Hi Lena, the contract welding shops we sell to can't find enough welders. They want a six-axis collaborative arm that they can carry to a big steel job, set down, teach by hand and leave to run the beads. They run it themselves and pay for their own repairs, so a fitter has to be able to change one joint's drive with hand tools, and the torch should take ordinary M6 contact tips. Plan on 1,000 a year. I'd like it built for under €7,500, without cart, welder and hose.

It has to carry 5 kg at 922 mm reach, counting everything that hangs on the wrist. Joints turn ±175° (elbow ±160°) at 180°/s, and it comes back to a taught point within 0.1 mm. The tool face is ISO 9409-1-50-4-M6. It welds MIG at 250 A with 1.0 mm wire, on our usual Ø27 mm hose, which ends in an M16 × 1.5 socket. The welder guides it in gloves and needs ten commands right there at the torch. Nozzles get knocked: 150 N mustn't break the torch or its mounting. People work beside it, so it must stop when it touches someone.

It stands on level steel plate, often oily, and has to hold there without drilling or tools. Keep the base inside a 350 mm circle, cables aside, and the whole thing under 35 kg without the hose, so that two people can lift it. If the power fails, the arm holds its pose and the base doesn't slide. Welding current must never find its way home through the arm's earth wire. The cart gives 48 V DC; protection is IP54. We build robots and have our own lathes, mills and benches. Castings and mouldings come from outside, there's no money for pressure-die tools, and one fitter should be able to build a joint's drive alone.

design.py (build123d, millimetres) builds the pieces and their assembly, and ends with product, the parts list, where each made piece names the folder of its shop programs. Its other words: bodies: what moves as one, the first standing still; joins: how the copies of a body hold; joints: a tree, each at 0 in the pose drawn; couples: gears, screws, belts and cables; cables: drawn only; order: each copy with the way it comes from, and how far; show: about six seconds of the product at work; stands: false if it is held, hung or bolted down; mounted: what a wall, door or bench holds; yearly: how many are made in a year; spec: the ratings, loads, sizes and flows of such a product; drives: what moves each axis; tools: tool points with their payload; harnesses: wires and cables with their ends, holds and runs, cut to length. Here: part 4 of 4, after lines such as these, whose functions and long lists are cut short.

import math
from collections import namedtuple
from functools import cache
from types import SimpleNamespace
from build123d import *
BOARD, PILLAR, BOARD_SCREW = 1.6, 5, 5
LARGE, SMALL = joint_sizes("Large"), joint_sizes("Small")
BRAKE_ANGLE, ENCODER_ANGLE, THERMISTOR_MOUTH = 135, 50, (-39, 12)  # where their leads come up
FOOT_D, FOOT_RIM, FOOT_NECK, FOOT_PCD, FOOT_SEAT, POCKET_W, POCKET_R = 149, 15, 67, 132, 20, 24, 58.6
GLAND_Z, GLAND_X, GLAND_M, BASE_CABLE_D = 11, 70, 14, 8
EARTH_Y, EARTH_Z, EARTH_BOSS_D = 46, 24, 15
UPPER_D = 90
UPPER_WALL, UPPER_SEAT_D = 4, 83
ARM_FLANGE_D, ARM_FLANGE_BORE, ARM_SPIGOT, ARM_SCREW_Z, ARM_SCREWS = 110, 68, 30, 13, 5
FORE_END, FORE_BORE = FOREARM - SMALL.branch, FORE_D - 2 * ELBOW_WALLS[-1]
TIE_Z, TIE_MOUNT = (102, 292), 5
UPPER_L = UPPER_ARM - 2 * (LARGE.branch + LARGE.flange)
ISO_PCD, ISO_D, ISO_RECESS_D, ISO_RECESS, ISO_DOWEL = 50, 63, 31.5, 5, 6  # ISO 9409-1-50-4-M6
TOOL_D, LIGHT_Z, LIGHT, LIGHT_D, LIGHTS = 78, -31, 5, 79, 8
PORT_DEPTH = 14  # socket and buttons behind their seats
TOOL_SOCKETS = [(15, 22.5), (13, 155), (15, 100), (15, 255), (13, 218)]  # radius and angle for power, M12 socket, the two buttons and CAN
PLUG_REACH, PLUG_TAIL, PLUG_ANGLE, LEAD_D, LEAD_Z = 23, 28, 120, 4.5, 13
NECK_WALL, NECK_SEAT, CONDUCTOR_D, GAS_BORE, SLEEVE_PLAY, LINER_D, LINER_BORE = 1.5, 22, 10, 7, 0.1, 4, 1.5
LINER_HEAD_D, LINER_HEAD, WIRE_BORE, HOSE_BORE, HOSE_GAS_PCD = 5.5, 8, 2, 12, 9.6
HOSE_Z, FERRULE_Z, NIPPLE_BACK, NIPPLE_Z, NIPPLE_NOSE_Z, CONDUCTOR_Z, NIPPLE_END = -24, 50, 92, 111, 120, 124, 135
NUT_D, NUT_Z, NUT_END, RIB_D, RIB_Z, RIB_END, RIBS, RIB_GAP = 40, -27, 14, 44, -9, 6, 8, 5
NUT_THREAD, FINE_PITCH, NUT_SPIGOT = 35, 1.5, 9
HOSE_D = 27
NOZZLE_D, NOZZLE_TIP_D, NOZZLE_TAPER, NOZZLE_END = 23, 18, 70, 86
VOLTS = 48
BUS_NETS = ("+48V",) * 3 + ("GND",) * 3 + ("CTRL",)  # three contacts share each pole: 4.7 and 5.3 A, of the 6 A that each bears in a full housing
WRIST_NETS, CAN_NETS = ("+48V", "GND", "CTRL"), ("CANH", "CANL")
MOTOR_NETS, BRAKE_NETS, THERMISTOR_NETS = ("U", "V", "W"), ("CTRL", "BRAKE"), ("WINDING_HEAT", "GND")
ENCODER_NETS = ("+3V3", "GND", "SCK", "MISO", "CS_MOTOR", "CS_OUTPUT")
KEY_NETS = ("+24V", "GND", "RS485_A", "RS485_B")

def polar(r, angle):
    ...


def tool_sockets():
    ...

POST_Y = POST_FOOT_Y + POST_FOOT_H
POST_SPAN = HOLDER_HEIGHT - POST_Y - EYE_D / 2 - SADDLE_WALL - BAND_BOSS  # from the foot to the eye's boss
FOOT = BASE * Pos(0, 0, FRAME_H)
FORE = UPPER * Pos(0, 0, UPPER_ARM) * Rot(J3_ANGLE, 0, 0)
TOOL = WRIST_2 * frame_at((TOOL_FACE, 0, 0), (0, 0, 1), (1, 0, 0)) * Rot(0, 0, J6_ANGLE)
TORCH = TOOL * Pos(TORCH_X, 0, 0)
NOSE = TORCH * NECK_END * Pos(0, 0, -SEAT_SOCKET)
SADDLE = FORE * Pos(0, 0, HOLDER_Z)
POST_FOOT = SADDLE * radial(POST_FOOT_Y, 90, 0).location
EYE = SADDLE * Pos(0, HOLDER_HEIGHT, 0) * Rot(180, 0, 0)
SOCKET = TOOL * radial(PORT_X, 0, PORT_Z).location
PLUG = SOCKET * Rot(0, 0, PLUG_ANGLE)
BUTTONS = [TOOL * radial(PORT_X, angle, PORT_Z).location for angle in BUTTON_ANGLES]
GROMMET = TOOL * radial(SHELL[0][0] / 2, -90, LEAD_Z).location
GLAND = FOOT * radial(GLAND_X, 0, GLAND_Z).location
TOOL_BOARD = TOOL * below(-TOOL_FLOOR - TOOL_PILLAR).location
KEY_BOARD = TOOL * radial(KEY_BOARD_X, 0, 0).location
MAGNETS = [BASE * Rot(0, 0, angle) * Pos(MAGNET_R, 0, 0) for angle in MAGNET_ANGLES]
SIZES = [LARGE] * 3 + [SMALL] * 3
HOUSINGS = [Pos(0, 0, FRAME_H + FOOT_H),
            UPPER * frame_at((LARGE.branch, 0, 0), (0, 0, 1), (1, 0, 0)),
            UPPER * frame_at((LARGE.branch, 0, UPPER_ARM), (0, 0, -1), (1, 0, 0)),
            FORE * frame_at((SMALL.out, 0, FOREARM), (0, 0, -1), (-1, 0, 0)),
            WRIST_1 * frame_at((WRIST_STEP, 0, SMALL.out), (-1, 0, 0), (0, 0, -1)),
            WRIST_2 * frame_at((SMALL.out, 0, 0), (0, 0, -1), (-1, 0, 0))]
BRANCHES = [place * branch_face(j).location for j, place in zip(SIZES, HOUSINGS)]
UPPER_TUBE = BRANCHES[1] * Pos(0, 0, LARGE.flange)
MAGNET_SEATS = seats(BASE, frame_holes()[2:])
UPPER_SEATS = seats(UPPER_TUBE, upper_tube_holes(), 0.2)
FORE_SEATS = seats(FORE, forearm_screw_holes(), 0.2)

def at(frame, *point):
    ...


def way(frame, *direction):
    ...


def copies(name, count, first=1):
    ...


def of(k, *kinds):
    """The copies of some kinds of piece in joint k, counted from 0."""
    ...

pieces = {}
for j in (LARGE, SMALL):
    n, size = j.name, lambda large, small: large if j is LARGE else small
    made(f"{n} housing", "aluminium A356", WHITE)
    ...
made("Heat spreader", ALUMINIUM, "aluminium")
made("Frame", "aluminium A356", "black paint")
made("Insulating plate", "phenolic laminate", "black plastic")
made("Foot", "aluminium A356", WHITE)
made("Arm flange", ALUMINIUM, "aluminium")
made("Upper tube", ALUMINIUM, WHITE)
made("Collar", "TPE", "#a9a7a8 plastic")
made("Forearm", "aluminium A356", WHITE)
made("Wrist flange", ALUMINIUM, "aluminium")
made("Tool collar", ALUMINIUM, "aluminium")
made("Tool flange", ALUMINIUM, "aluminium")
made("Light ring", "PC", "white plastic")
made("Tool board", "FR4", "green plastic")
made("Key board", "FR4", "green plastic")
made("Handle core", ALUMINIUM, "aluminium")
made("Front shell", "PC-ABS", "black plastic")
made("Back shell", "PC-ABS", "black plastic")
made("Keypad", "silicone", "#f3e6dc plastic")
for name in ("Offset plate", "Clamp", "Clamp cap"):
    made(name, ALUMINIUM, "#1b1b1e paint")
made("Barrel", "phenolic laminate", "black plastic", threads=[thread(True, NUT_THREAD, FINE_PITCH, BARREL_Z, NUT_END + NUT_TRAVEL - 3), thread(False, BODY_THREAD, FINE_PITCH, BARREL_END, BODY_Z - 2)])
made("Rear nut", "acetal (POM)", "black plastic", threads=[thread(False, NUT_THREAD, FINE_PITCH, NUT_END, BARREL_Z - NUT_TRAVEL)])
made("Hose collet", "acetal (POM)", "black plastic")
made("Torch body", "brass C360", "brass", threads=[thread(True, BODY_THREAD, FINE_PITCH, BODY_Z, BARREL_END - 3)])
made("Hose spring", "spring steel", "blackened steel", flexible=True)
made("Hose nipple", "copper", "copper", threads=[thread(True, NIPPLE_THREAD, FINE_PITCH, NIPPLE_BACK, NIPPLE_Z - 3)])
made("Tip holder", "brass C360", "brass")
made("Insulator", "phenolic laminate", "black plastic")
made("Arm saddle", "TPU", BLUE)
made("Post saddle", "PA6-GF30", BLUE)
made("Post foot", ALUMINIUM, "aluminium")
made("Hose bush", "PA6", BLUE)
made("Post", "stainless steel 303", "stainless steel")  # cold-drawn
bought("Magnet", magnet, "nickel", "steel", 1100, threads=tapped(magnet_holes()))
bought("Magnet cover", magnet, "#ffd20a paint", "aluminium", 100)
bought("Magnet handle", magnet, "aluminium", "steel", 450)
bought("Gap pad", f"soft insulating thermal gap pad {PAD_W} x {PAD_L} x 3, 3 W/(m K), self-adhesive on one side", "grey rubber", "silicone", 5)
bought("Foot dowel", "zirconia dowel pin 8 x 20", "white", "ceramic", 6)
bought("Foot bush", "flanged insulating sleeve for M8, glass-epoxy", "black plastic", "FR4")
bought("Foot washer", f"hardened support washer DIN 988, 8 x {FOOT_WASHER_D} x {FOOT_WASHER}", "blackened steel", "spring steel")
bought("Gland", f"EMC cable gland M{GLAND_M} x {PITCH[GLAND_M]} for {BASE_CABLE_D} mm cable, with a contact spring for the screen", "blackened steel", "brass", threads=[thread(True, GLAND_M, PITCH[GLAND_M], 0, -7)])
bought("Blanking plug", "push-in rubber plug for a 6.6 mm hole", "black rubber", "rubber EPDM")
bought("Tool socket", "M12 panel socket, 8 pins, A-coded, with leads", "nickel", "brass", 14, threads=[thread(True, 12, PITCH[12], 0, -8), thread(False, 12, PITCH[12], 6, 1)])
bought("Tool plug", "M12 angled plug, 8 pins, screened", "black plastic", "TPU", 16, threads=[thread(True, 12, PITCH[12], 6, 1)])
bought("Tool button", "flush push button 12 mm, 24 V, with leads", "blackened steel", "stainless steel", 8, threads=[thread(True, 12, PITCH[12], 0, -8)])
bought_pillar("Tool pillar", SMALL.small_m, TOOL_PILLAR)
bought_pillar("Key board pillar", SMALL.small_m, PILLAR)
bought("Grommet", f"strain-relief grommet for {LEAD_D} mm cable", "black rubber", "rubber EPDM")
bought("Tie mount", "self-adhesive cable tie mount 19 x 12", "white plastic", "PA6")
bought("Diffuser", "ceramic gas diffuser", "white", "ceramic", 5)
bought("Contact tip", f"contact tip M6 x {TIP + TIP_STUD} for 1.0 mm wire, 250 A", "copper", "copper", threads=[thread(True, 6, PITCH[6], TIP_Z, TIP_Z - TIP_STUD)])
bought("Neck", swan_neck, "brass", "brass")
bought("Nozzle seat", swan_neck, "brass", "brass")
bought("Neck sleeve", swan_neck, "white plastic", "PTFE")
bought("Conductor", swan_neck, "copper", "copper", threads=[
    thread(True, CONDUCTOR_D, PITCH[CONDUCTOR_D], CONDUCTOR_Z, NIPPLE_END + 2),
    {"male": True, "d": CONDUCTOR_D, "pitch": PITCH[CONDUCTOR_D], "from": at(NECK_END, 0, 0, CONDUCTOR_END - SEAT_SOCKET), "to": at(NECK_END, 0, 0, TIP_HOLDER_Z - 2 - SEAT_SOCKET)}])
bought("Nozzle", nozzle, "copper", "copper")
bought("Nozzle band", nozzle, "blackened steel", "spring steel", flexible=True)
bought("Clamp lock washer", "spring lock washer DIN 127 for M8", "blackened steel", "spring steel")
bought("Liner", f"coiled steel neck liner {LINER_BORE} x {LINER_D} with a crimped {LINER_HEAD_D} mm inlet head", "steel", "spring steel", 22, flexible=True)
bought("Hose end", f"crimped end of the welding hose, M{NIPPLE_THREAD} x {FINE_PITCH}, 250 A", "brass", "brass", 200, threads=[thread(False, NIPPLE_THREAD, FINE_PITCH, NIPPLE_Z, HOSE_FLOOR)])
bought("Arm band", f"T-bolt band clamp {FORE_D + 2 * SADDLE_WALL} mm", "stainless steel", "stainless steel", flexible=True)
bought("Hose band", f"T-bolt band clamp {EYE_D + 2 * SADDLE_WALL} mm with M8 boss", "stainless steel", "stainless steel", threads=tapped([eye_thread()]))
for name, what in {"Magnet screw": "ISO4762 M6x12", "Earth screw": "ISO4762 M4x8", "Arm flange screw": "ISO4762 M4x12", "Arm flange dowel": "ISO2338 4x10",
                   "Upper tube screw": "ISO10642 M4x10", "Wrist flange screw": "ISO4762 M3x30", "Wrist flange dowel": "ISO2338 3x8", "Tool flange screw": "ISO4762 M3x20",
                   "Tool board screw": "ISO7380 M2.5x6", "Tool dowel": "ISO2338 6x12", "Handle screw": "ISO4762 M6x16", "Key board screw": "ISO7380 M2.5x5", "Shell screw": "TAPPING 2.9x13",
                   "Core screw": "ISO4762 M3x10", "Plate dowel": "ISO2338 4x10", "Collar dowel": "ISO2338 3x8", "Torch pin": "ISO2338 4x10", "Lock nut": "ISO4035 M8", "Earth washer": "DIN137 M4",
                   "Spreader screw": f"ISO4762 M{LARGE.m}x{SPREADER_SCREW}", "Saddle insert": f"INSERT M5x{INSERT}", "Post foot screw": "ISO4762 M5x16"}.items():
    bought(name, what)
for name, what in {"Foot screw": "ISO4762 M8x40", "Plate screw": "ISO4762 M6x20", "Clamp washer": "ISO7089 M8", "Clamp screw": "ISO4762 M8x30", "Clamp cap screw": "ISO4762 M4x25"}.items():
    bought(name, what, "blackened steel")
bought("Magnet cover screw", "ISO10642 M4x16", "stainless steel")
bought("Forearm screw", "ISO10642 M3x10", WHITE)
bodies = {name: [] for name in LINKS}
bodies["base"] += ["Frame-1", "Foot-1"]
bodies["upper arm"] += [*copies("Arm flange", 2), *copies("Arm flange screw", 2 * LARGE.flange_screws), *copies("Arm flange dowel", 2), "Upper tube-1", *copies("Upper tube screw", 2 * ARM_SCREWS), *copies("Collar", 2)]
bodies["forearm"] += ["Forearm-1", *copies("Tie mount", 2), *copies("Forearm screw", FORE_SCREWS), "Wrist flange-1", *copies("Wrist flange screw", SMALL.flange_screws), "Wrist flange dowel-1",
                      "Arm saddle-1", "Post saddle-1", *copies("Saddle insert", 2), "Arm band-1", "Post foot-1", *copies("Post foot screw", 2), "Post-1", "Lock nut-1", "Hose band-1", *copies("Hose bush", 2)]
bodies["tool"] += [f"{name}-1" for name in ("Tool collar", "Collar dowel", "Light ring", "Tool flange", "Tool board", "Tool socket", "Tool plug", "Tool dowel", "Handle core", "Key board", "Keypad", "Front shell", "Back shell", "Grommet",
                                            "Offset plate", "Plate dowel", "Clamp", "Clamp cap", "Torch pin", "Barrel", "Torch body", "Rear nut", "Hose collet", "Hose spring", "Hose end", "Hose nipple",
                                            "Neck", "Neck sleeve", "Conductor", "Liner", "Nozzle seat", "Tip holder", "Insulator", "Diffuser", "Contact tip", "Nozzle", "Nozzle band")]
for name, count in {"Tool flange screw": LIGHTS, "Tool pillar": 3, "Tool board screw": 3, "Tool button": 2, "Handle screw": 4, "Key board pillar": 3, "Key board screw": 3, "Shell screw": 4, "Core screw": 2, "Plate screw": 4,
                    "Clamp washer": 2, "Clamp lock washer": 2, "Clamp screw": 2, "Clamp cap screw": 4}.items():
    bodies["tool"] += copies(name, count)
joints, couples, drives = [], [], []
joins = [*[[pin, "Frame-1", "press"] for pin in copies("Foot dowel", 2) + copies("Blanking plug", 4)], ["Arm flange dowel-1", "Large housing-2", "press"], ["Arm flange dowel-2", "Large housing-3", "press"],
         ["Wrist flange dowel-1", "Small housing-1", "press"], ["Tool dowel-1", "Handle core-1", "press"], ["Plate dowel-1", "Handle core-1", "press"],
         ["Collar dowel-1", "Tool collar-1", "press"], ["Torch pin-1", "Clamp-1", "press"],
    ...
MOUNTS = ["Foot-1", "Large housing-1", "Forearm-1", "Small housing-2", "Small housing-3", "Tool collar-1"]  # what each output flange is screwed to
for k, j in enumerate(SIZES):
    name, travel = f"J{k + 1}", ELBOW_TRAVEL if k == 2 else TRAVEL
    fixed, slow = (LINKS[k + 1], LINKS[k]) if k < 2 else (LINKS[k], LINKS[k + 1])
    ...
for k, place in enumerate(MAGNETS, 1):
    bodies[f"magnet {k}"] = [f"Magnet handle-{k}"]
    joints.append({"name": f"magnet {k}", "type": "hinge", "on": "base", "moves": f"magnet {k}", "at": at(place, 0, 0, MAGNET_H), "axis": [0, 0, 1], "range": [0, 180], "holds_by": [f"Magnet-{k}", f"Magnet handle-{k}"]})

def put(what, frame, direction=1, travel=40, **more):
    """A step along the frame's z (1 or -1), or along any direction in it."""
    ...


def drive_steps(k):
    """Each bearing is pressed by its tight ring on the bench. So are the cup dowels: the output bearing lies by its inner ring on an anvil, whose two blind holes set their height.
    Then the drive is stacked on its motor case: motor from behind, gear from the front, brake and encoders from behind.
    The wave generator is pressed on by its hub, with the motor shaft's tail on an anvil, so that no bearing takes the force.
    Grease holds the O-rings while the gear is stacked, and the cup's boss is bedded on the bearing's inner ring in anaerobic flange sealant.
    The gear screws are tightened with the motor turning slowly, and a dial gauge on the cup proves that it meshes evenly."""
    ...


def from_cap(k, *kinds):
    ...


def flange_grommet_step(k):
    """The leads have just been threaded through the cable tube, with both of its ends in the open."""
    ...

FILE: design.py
def closing_steps(k):
    """The board goes on over the ends of the leads, then its grommet round them."""
    return from_cap(k, "housing screw", "heat spreader", "spreader screw", "gap pad", "drive board", "board grommet", "board screw")


def joint_steps(k):
    """J2 to J6. The drive gets its leads on the bench and is screwed to what it turns on; the housing is screwed to it from under the cap."""
    j, frame, group = SIZES[k], HOUSINGS[k], f"J{k + 1} drive"
    wired = [*drive_steps(k), flange_grommet_step(k)]
    if k < 2:
        steps = [{"group": group, "steps": wired}, *from_cap(k, "dowel"), put(f"@{group}", frame), *from_cap(k, "flange screw", "seam seal", "housing")]
    else:
        mounted = [put(f"@J{k + 1} mount", frame, -1), *from_cap(k, "flange screw")]
        ties = [{"put": [mount], "path": [way(FORE, 10, 0, 0), way(FORE, 0, 0, FORE_END)]} for mount in copies("Tie mount", 2) if k == 2]
        steps = [{"group": f"J{k + 1} mount", "steps": [{"put": [MOUNTS[k]]}, put(of(k, "dowel"), frame), *ties]},
                 {"group": group, "steps": wired + mounted}, put(of(k, "seam seal"), frame, -1), put(f"@{group}", frame, -1, j.length)]
    return steps + closing_steps(k)


def screwed_in(name, places, first=1, **more):
    return [put(f"{name}-{first + k}", place, 1, 20, **more) for k, place in enumerate(places)]


def arm_flange_steps(k):
    return [put(f"Arm flange dowel-{k}", BRANCHES[k]), put(f"Arm flange-{k}", BRANCHES[k]), put(copies("Arm flange screw", LARGE.flange_screws, (k - 1) * LARGE.flange_screws + 1), BRANCHES[k], 1, 50)]


FRONT, BACK = (1, 0, 0), (-1, 0, 0)
order = [
    {"put": ["Frame-1"]}, *[put([f"Magnet-{k}", f"Magnet cover-{k}", f"Magnet handle-{k}"], place, FRONT, 70) for k, place in enumerate(MAGNETS, 1)], *screwed_in("Magnet screw", MAGNET_SEATS),
    put(copies("Magnet cover screw", 12), FOOT), put(copies("Blanking plug", 4), FOOT), put(copies("Foot dowel", 2), FOOT), put("Insulating plate-1", FOOT),
    # J1's drive is wired from below, while the foot is still open
    {"group": "J1 drive", "steps": drive_steps(0)},
    {"group": "foot", "steps": [{"put": ["Foot-1"]}, *from_cap(0, "dowel"), put("@J1 drive", FOOT), *from_cap(0, "flange screw"),
                                put("Gland-1", GLAND), put("Earth washer-1", FOOT, -1), put("Earth screw-1", FOOT, -1), flange_grommet_step(0)]}, put("@foot", FOOT),
    *[put(copies(name, 4), FOOT, 1, 100) for name in ("Foot bush", "Foot washer", "Foot screw")],
    *from_cap(0, "seam seal", "housing"), *closing_steps(0), *joint_steps(1),
    *arm_flange_steps(1), put("Upper tube-1", UPPER_TUBE), *screwed_in("Upper tube screw", UPPER_SEATS[:ARM_SCREWS]), put("Collar-1", UPPER_TUBE, 1, 320), put("Collar-2", UPPER_TUBE),
    {"group": "elbow housing", "steps": [{"put": of(2, "housing")}, *arm_flange_steps(2)]}, put("@elbow housing", UPPER_TUBE, 1, 50),
    *screwed_in("Upper tube screw", UPPER_SEATS[ARM_SCREWS:], ARM_SCREWS + 1, aside={"Collar-2": way(UPPER_TUBE, 0, 0, -40)}),
    *joint_steps(2),
    {"group": "post saddle", "steps": [{"put": ["Post saddle-1"]}, put(copies("Saddle insert", 2), POST_FOOT)]},
    put("@post saddle", SADDLE, (0, 1, 0), 60), put("Arm saddle-1", SADDLE, (0, -1, 0), 60), {"put": ["Arm band-1"], "in_place": "opened"},
    {"group": "wrist housing", "steps": [{"put": of(3, "housing")}, put("Wrist flange dowel-1", BRANCHES[3]), put("Wrist flange-1", BRANCHES[3]), put(copies("Wrist flange screw", SMALL.flange_screws), BRANCHES[3])]},
    put("@wrist housing", FORE), *screwed_in("Forearm screw", FORE_SEATS),
    *joint_steps(3), *joint_steps(4), *joint_steps(5),
    {"group": "tool end", "steps": [{"put": ["Tool flange-1"]}, put("Tool socket-1", SOCKET), *screwed_in("Tool button", BUTTONS), put(copies("Tool pillar", 3), TOOL_BOARD), put("Tool board-1", TOOL_BOARD),
                                    put(copies("Tool board screw", 3), TOOL_BOARD), put("Light ring-1", TOOL_BOARD)]},
    put("Collar dowel-1", TOOL), put("@tool end", TOOL), put(copies("Tool flange screw", LIGHTS), TOOL, 1, 50),
    *[step for k in range(6) for step in from_cap(k, "cap seal", "cap", "cap ring", "cap screw")],
    {"group": "handle core", "steps": [{"put": ["Handle core-1"]}, put("Tool dowel-1", TOOL, -1), put("Plate dowel-1", TOOL)]},
    put("@handle core", TOOL), put(copies("Handle screw", 4), TOOL, 1, 145), put(copies("Key board pillar", 3), KEY_BOARD), put("Key board-1", KEY_BOARD), put(copies("Key board screw", 3), KEY_BOARD),
    put("Keypad-1", KEY_BOARD), put("Front shell-1", TOOL, FRONT, 60), put("Grommet-1", TOOL, BACK, 60), put("Tool plug-1", SOCKET), put("Back shell-1", TOOL, BACK, 60), put(copies("Core screw", 2) + copies("Shell screw", 4), TOOL, BACK, 50),
    {"group": "clamp", "steps": [{"put": ["Clamp-1"]}, put("Torch pin-1", TOOL, FRONT)]},
    put("Offset plate-1", TOOL), put(copies("Plate screw", 4), TOOL), put("@clamp", TOOL), *[put(copies(name, 2), TOOL, -1) for name in ("Clamp washer", "Clamp lock washer", "Clamp screw")],
    # The neck is soldered in a jig, turned to where the barrel's pin hole comes to stand
    {"group": "torch", "steps": [{"put": ["Neck-1", "Neck sleeve-1", "Conductor-1", "Nozzle seat-1"]}, put("Torch body-1", TORCH, -1, 80),
                                 put("Insulator-1", TORCH, -1), put("Hose nipple-1", TORCH, -1), {"put": ["Liner-1"], "in_place": "threaded"},
                                 put("Hose end-1", TORCH, -1), put("Diffuser-1", NOSE), put("Tip holder-1", NOSE), put("Contact tip-1", NOSE), put(["Nozzle-1", "Nozzle band-1"], NOSE, 1, 80),
                                 put("Barrel-1", TORCH, -1, 190), put("Hose collet-1", TORCH, -1), put("Rear nut-1", TORCH, -1, 50), put("Hose spring-1", TORCH, -1)]},
    put("@torch", TOOL, FRONT, 60), put("Clamp cap-1", TOOL, FRONT), put(copies("Clamp cap screw", 4), TOOL, FRONT),
    put("Post foot-1", POST_FOOT), put(copies("Post foot screw", 2), POST_FOOT), put("Post-1", SADDLE, (0, 1, 0)), put("Lock nut-1", SADDLE, (0, 1, 0)), put("Hose band-1", SADDLE, (0, 1, 0)), put("Hose bush-1", EYE), put("Hose bush-2", EYE, -1)]


# The cart is left out, and with it the welder, the wire feeder and the control box with its mains supply (48 V, 750 W), fuses, contactors and braking resistor
# Two rails come through the base cable and go from board to board. +48V, 14 A, feeds the motor bridges and nothing else; the controller plans its moves within it,
# and a 5 A fuse on the elbow's board guards the wrist's single wires. CTRL, 48 V, 1.8 A, fused in the box at 2.5 A, feeds the brakes and all else: each drive board makes
# 12 V, 0.6 A of it for its gate drivers and 3.3 V, 0.6 A for controller and encoders; the tool board 24 V, 1.5 A, fused at 2 A, for the M12 socket, and 3.3 V; the key board 3.3 V.
# Motors: a bridge of six MOSFETs on the joint's board, plug J3; a large one has 282 uF beside it, and 47 uF on CTRL damps the cable. The box charges both rails through resistors before its contactors close.
# Brakes: a low-side switch, J4, which holds them open at half the voltage. Both encoders: SPI, J5. The large windings' thermistors: J8; another sits in each large bridge.
# Commands: CAN FD, 1 and 2 Mbit/s, on a twisted pair with plugs of its own, J6 and J7, and its own hole in each grommet; the rails go through J1 and J2.
# Tool buttons: J3 and J4 of the tool board. Handle keys: RS-485, on a screened twisted pair in the M12 lead, with a TVS array at the socket of each board.
# Welding current, 250 A: hose end, nipple, conductor, tip holder, contact tip, and back by the work's own lead.
# Insulator, sleeve and diffuser keep it off the neck; the barrel and the plate under the foot keep it off the arm.
# The stop button ramps the drives down within their torque limits, and its two contactors cut both rails 0.5 s later (stop category 1).
# A motor cannot feed CTRL, so gate drivers and brake coils go dead, and the springs close all six brakes.
# The braking resistor and its chopper lie on the arm's side of the contactors, and hold +48V under 54 V.
COLOURS = {"+48V": "red", "CTRL": "violet", "+24V": "brown", "+3V3": "orange", "GND": "black", "CANH": "white", "CANL": "blue", "U": "brown", "V": "black", "W": "grey", "BRAKE": "blue", "SCK": "yellow", "MISO": "green",
           "CS_MOTOR": "white", "CS_OUTPUT": "grey", "RS485_A": "white", "RS485_B": "blue", "DI0": "yellow", "DI1": "green", "DO0": "grey", "DO1": "violet", "BUTTON1": "white", "BUTTON2": "yellow",
           "WINDING_HEAT": "white"}
harnesses = []


def harness(name, after, ends, runs, **more):
    harnesses.append({"name": name, "after": after, "ends": ends, "runs": runs, **more})


def wires(nets, start, end, size, amps):
    return [[net, f"{start}.{pin}", f"{end}.{pin}", f"{size} {COLOURS[net]}", amps] for pin, net in enumerate(nets, 1)]


def bus_wires(nets, start, end, amps, control, pins=None):
    """amps and control: what the two rails carry. pins: at the start, where they aren't those at the end."""
    share = {"+48V": amps, "GND": amps + control, "CTRL": control}
    gauge = lambda net: 22 if net == "CTRL" and amps else 20
    return [[net, f"{start}.{pins[k] if pins else k + 1}", f"{end}.{k + 1}", f"AWG{gauge(net)} PTFE flex {COLOURS[net]}", round(share[net] / nets.count(net), 2)] for k, net in enumerate(nets)]


def can_wires(start, end, first=1):
    return [[net, f"{start}.{first + k}", f"{end}.{k + 1}", f"AWG26 PTFE flex {COLOURS[net]}", 0.05] for k, net in enumerate(CAN_NETS)]


def plug(k, ref):
    """A plug on a joint's board. Where it would not pass gland, cable tube, brake seat or the board's notch, the crimped wires go through first."""
    end = {"board": of(k, "drive board")[0], "ref": ref, "after": of(k, "board screw")[-1]}
    if SIZES[k] is SMALL and ref in ("J1", "J2"):
        end["keyed"] = "J1 and J2 are wired alike"
    if ref in ("J4", "J6", "J7", "J8"):
        end["keyed"] = "each lead comes up through its own notch or hole, and reaches only its own socket"
    if ref in ("J1", "J3", "J6", "J8") or ref == "J2" and SIZES[k] is LARGE:
        end["fitted_in_place"] = True
    return end


def through_tube(k, lead):
    """From the plug to the board's grommet, and down the axis to the flange's. The wires lie loose and slack here, and twist by 1300 or 1900 degrees a metre."""
    j = SIZES[k]
    power, data = (27, 14) if j is LARGE else (13, 7.5)
    return [data if lead == "CAN" else power, f"{lead} board grommet", round(j.board_z + j.pilot + 1), f"{lead} flange grommet"]


def grommets(k, lead):
    j = SIZES[k]
    return {f"{lead} {kind}": {"by": of(k, kind)[0], "at": at(HOUSINGS[k], 0, j.data_y if lead == "CAN" else j.power_y, z + BOARD / 2), "along": way(HOUSINGS[k]), "after": of(k, kind)[0]}
            for kind, z in (("board grommet", j.board_z), ("flange grommet", -j.pilot))}


def past_web(k, lead):
    """From the board down through the web's notch to the branch. Power and data keep to their own sides."""
    j = SIZES[k]
    x, y = j.case_d / 2 + 3, -3.5 if lead == "CAN" else 1.5
    return [at(HOUSINGS[k], x - 7, y, j.board_z - 2), at(HOUSINGS[k], x, y, j.brake_z)]


def unit_leads(k, name, unit, ref, nets, size, amps, length, angle, r, z, points=()):
    """The leads that a motor, brake or read head comes with. Those that have points to pass leave along the axis, the others outward."""
    j, frame = SIZES[k], HOUSINGS[k]
    start = {"on": of(k, unit)[0], "by": "lead", "at": at(frame, *polar(r, angle), z), "out": way(frame) if points else way(frame, *polar(1, angle), 0),
             "row": way(frame, *polar(1, angle + 90), 0), "pitch": 2.1 if "16" in size else 1.2}
    through = [at(frame, *polar(out, angle), height) for out, height in (*points, (j.signal_notch_r + 3, j.board_z))]
    run = {"via": ["unit", length, *through, "board"], **({"cover": "sleeve"} if points else {})}
    harness(f"J{k + 1} {name}", of(k, "board screw")[-1], {"unit": start, "board": plug(k, ref)}, [run], wires=wires(nets, "unit", "board", size, amps))


for k, j in enumerate(SIZES):
    size, winding_z = lambda large, small: large if j is LARGE else small, j.stack_top + j.end_turns
    unit_leads(k, "motor", "stator", "J3", MOTOR_NETS, size("AWG16 PTFE", "AWG22 PTFE"), j.motor_amps, size(47, 40), 180, j.lead_r, winding_z, [(j.lead_r, j.brake_z + 2)])
    unit_leads(k, "brake", "brake", "J4", BRAKE_NETS, "AWG26 PTFE", 0.2, size(30, 26), BRAKE_ANGLE, j.brake_d / 2, j.carrier_z - 2)
    unit_leads(k, "encoders", "read head", "J5", ENCODER_NETS, "AWG30 PTFE", 0.05, size(20, 16), ENCODER_ANGLE, j.brake_d / 2, j.head_z + BOARD / 2)
    if j is LARGE:
        unit_leads(k, "thermistor", "stator", "J8", THERMISTOR_NETS, "AWG30 PTFE", 0.01, 45, 180, j.lead_r + 3, winding_z, [(j.lead_r + 3.5, j.brake_z + 2)])


def link(k, lead, ends, run, cores, after, holds, braid=None):
    """The rails ("Bus") or the twisted pair ("CAN") from the board of joint k to the next. braid: the two holds between which the rails are sleeved."""
    run = ["in", *run, "out"]
    runs = [{"via": run, "cover": "twisted"} if lead == "CAN" else run]
    if braid and lead == "Bus":
        first, last = map(run.index, braid)
        runs = [run[:first + 1], {"via": run[first:last + 1], "cover": "braid"}, run[last:]]
    harness(f"{lead} {k + 1}", after, dict(zip(("in", "out"), ends)), runs, wires=can_wires("in", "out") if lead == "CAN" else cores, holds=holds)


def tape(copy, frame, r, angle, z, **more):
    return {"by": "tape", "on": copy, "at": at(frame, *polar(r, angle), z), "along": way(frame), **more}


def on_bench(k):
    """A drive's leads are threaded when it is stacked, before anything shuts its cable tube."""
    return of(k, "pillar")[-1]


(_, *fused), *unfused = bus_wires(WRIST_NETS, "in", "out", 3 * SMALL.motor_amps, 1.2, (8, 6, 7))
for lead, tube, branch, tool_ref, tool_socket in (("Bus", "J1", "J2", "J1", TOOL_SOCKETS[0]), ("CAN", "J6", "J7", "J5", TOOL_SOCKETS[4])):
    each = lambda power, data: power if lead == "Bus" else data
    link(0, lead, (plug(0, branch), plug(1, tube)), [79, *past_web(0, lead), *through_tube(1, lead)[::-1]],
         bus_wires(BUS_NETS, "in", "out", 14, 1.6), on_bench(1), grommets(1, lead))
    link(1, lead, (plug(1, branch), plug(2, branch)), [101, *past_web(1, lead), "low", 205, "high", 129, *past_web(2, lead)[::-1]],
         bus_wires(BUS_NETS, "in", "out", 14, 1.4), f"Arm flange screw-{LARGE.flange_screws}",
         {"low": tape("Arm flange-1", BRANCHES[1], ARM_FLANGE_BORE / 2 - each(2.5, 1), each(0, -30), ARM_SPIGOT),
          "high": tape("Upper tube-1", UPPER_TUBE, UPPER_D / 2 - UPPER_WALL - each(2.5, 1), each(0, -30), UPPER_L - 55, after="Upper tube-1")}, ("low", "high"))
    ties = {name: {"tie": mount, "at": at(FORE, TIE_MOUNT + each(1.7, 0.9) - FORE_BORE / 2, each(-1, 2), z), "along": way(FORE), "after": of(2, "flange screw")[-1]}
            for name, mount, z in zip(("elbow", "wrist"), copies("Tie mount", 2), TIE_Z)}
    link(2, lead, (plug(2, tube), plug(3, branch)), [*through_tube(2, lead), 160, at(FORE, 0, each(-5, 5), 20), "elbow", 191, "wrist", 115, *past_web(3, lead)[::-1]],
         [["WRIST>+48V", *fused], *unfused], on_bench(2), grommets(2, lead) | ties, ("Bus flange grommet", "wrist"))
    for k, control in ((3, 1.1), (4, 1)):
        link(k, lead, (plug(k, tube), plug(k + 1, branch)), [*through_tube(k, lead), 53, *past_web(k + 1, lead)[::-1]],
             bus_wires(WRIST_NETS, "in", "out", (5 - k) * SMALL.motor_amps, control), on_bench(k), grommets(k, lead))
    # A service loop lies in the tool collar: the tool end is plugged in, and comes off, 50 mm from its seat.
    loop = [at(TOOL_BOARD, *polar(r, tool_socket[1] + turn), z) for r, turn, z in ((12, 70, 12), (19, 110, 11), (12, 150, 9))]
    link(5, lead, (plug(5, tube), {"board": "Tool board-1", "ref": tool_ref, "keyed": "the buttons' leads reach only their own sockets"}), [*through_tube(5, lead), 70, *loop],
         bus_wires(WRIST_NETS[1:], "in", "out", 0, 0.9, (2, 3)), on_bench(5), grommets(5, lead))

BASE_WIRES = [*bus_wires(BUS_NETS, "jacket", "board", 14, 1.8), *can_wires("jacket", "data", 8), ["PE", "jacket.10", "earth.1", "AWG16 PTFE flex green-yellow", 0]]
harness("Base cable", "Earth screw-1",
        {"cart": {"by": "open", "at": at(FOOT, 10, 190, 30), "out": way(FOOT, 0.6, -0.8, 0)},
         "jacket": {"by": "strip", "at": at(FOOT, 42, 0, GLAND_Z), "along": way(FOOT, -1, 0, 0)},
         "earth": {"on": "Earth screw-1", "by": "ring M4", "at": at(FOOT, 0, EARTH_Y, EARTH_Z), "out": way(FOOT, 0, -1, 0), "row": [0, 0, -1]},
         "board": plug(0, "J1"), "data": plug(0, "J6")},
        [["cart", 290, *[at(FOOT, *point) for point in ((50, 144, 30), (90, 118, 15), (125, 70, 7), (115, 18, 8))], "gland", GLAND_X - 42, "jacket"],
         ["jacket", 95, at(FOOT, 6, -4, 30), *through_tube(0, "Bus")[::-1], "board"],
         {"via": ["jacket", 95, at(FOOT, 8, 6, 32), *through_tube(0, "CAN")[::-1], "data"], "cover": "twisted"}, ["jacket", 70, at(FOOT, 10, 10, 16), "earth"]],
        holds={"gland": {"by": "Gland-1", "at": at(GLAND), "along": way(GLAND, 0, 0, -1)}, **grommets(0, "Bus"), **grommets(0, "CAN")},
        # CAN is a twisted pair with a screen of its own; both screens end in the gland
        cables=[{"kind": "10x0.5 screened hybrid robot cable, PTFE cores, with a twisted data pair", "d": BASE_CABLE_D, "from": "cart", "to": "jacket",
                 "cores": [[net, str(pin), str(pin), wire, amps] for pin, (net, _, _, wire, amps) in enumerate(BASE_WIRES, 1)]}],
        wires=BASE_WIRES)

for name, place, ref, socket in zip(("Tool socket-1", *copies("Tool button", 2)), (SOCKET, *BUTTONS), ("J2", "J3", "J4"), tool_sockets()[1:]):
    harness(name.replace("-", " ") + " leads", "Tool board screw-3",
            {"unit": {"on": name, "by": "lead", "at": at(place, 0, 0, -PORT_DEPTH), "out": way(place, 0, 0, -1), "row": way(place, 0, 1, 0), "pitch": 1},
             "board": {"board": "Tool board-1", "ref": ref, "keyed": "each lead reaches only its own"}},
            [["unit", 40 if ref == "J2" else 32, at(TOOL_BOARD, *polar(-5, socket.facing), 0), "board"]], wires=wires(socket.nets, "unit", "board", "AWG26 PTFE", 1.5 if ref == "J2" else 0.01))

harness("Handle lead", "Tool plug-1",
        {"plug": {"on": "Tool socket-1", "drawn": "Tool plug-1", "by": "M12 8", "at": at(PLUG, PLUG_TAIL, 0, PLUG_REACH), "out": way(PLUG, 1, 0, 0)},
         "jacket": {"by": "strip", "body": "tool", "at": at(GROMMET, 0, 0, -13), "along": way(GROMMET, 0, 0, -1)},
         "board": {"board": "Key board-1", "ref": "J1", "fitted_in_place": True}},
        [["plug", 160, *[at(TOOL, *point) for point in ((53, -32, -37), (36, -44, -41), (18, -60, -34), (6, -72, -18), (2, -75, 0), (0, -62, 13))], "grommet", 11, "jacket"],
         {"via": ["jacket", 52, at(TOOL, 6, -19, 28), "board"], "cover": "twisted"}],
        holds={"grommet": {"by": "Grommet-1", "at": at(GROMMET, 0, 0, -2), "along": way(GROMMET, 0, 0, -1)}},
        # One pair for the supply and one for RS-485; the screen ends in the plug's shell
        cables=[{"kind": "2x2x0.14 screened twisted pair robot cable", "d": LEAD_D, "from": "plug", "to": "jacket", "cores": [[net, str(pin), str(pin), COLOURS[net], 0.05] for pin, net in enumerate(KEY_NETS, 1)]}],
        wires=wires(KEY_NETS, "jacket", "board", "AWG26 PTFE", 0.05))

# The torch's hose carries current, gas and wire; it slides in the eye and ends at the feeder on the cart.
# It has the slack for welding, not for the joints' whole ranges, and is only drawn, not laid as a harness
# Places and directions: at the torch, and behind the arm.
HOSE_BOW = [((0, 0, HOSE_Z), (0, 0, -1)), ((0, 0, NUT_Z - NUT_SPIGOT), (0, 0, -1)), ((-33, 0, -143), (-0.7, 0, -0.7)), ((-80, 6, -162), (-1, 0.2, -0.25)), ((-182, 30, -184), (-1, 0.25, -0.17)), ((-337, 72, -207), (-1, 0.26, -0.12))]
HOSE_FALL = [([0, 56, 820], [0, 1, -0.35]), ([20, 270, 650], [0.2, 0.6, -0.8]), ([135, 330, 430], [0.45, 0, -1]), ([198, 330, 90], [0, 0, -1])]
cables = [{"d": HOSE_D, "finish": "black rubber",
           "through": [*[["tool", at(TORCH, *place), way(TORCH, *direction)] for place, direction in HOSE_BOW], ["forearm", at(EYE), way(EYE)],
                       ["forearm", *HOSE_FALL[0]], ["upper arm", *HOSE_FALL[1]], ["shoulder", *HOSE_FALL[2]], ["base", *HOSE_FALL[3]]]}]


def move(seconds, *angles, **more):
    return {"move": {f"J{k}": angle for k, angle in enumerate(angles, 1)}, "seconds": seconds, **more}


show = [{"move": {f"magnet {k}": 180 for k in (1, 2, 3)}, "seconds": 0.6},
        move(0.9, -39.9, 14.5, -6.2, -6.2, 11.9, -64.5), move(0.3, -39.9, 14.9, 4.9, -17.8, 11.9, -64.5),
        move(0.7, -27, 7, 14.8, -21.5, 12.8, -51.5, steady=True), move(0.7, -11.2, 4.2, 18.4, -24.9, 13.4, -35.6, steady=True), move(0.7, 5.4, 7.3, 15.8, -28.1, 13.2, -18.7, steady=True),
        move(0.6, -13.3, 16.8, 10.1, -12.7, 41.9, 18.8),
        move(0.5, -13.3, 14.9, -2.2, 1.5, 41.9, 18.8, steady=True), move(0.5, -13.3, 16.6, -19.1, 16.6, 41.9, 18.8, steady=True),
        move(0.9, 0, 0, 0, 0, 0, 0)]

product = {
    "name": "Welding cobot on a magnetic base",
    "yearly": 1000,
    "pieces": pieces, "bodies": bodies, "joins": joins, "joints": joints, "couples": couples, "drives": drives, "order": order, "harnesses": harnesses, "cables": cables,
    "tools": [{"on": "Tool flange-1", "at": at(TOOL), "payload_kg": 5}],
    "stands": False, "mounted": copies("Magnet", 3),  # it is worked only with the magnets on, on steel
    "show": show,
    "spec": {"grams": 32000,  # 22.5 kg of arm; frame, magnets, handle and torch are estimated
             "volts": VOLTS, "watts": 750, "ip": 54, "mates": [["Foot-1", f"PCD {FOOT_PCD}"], ["Tool flange-1", f"PCD {ISO_PCD}"]],
             "loads": [{"on": "Nozzle-1", "newtons": 150, "way": way(TORCH, 0, 1, 0), "at": at(NOSE, 0, -NOZZLE_D / 2, NOZZLE_TAPER)},  # a knock, for torch and bracket; a steady push turns the wrist away from 50 N
                       {"on": "Handle core-1", "newtons": 150, "way": way(TOOL, 1, 0, 0)}, {"on": "Post-1", "newtons": 100, "way": way(SADDLE), "at": at(SADDLE, 0, POST_Y + POST_SPAN, 0)}],
             "flows": [{"of": "shielding gas", "bar": 0.2, "in": at(TORCH, (HOSE_BORE + LINER_D) / 4, 0, HOSE_Z + 2), "out": at(NOSE, 6, 0, NOZZLE_END - 2), "bore": 1.5}]},
}
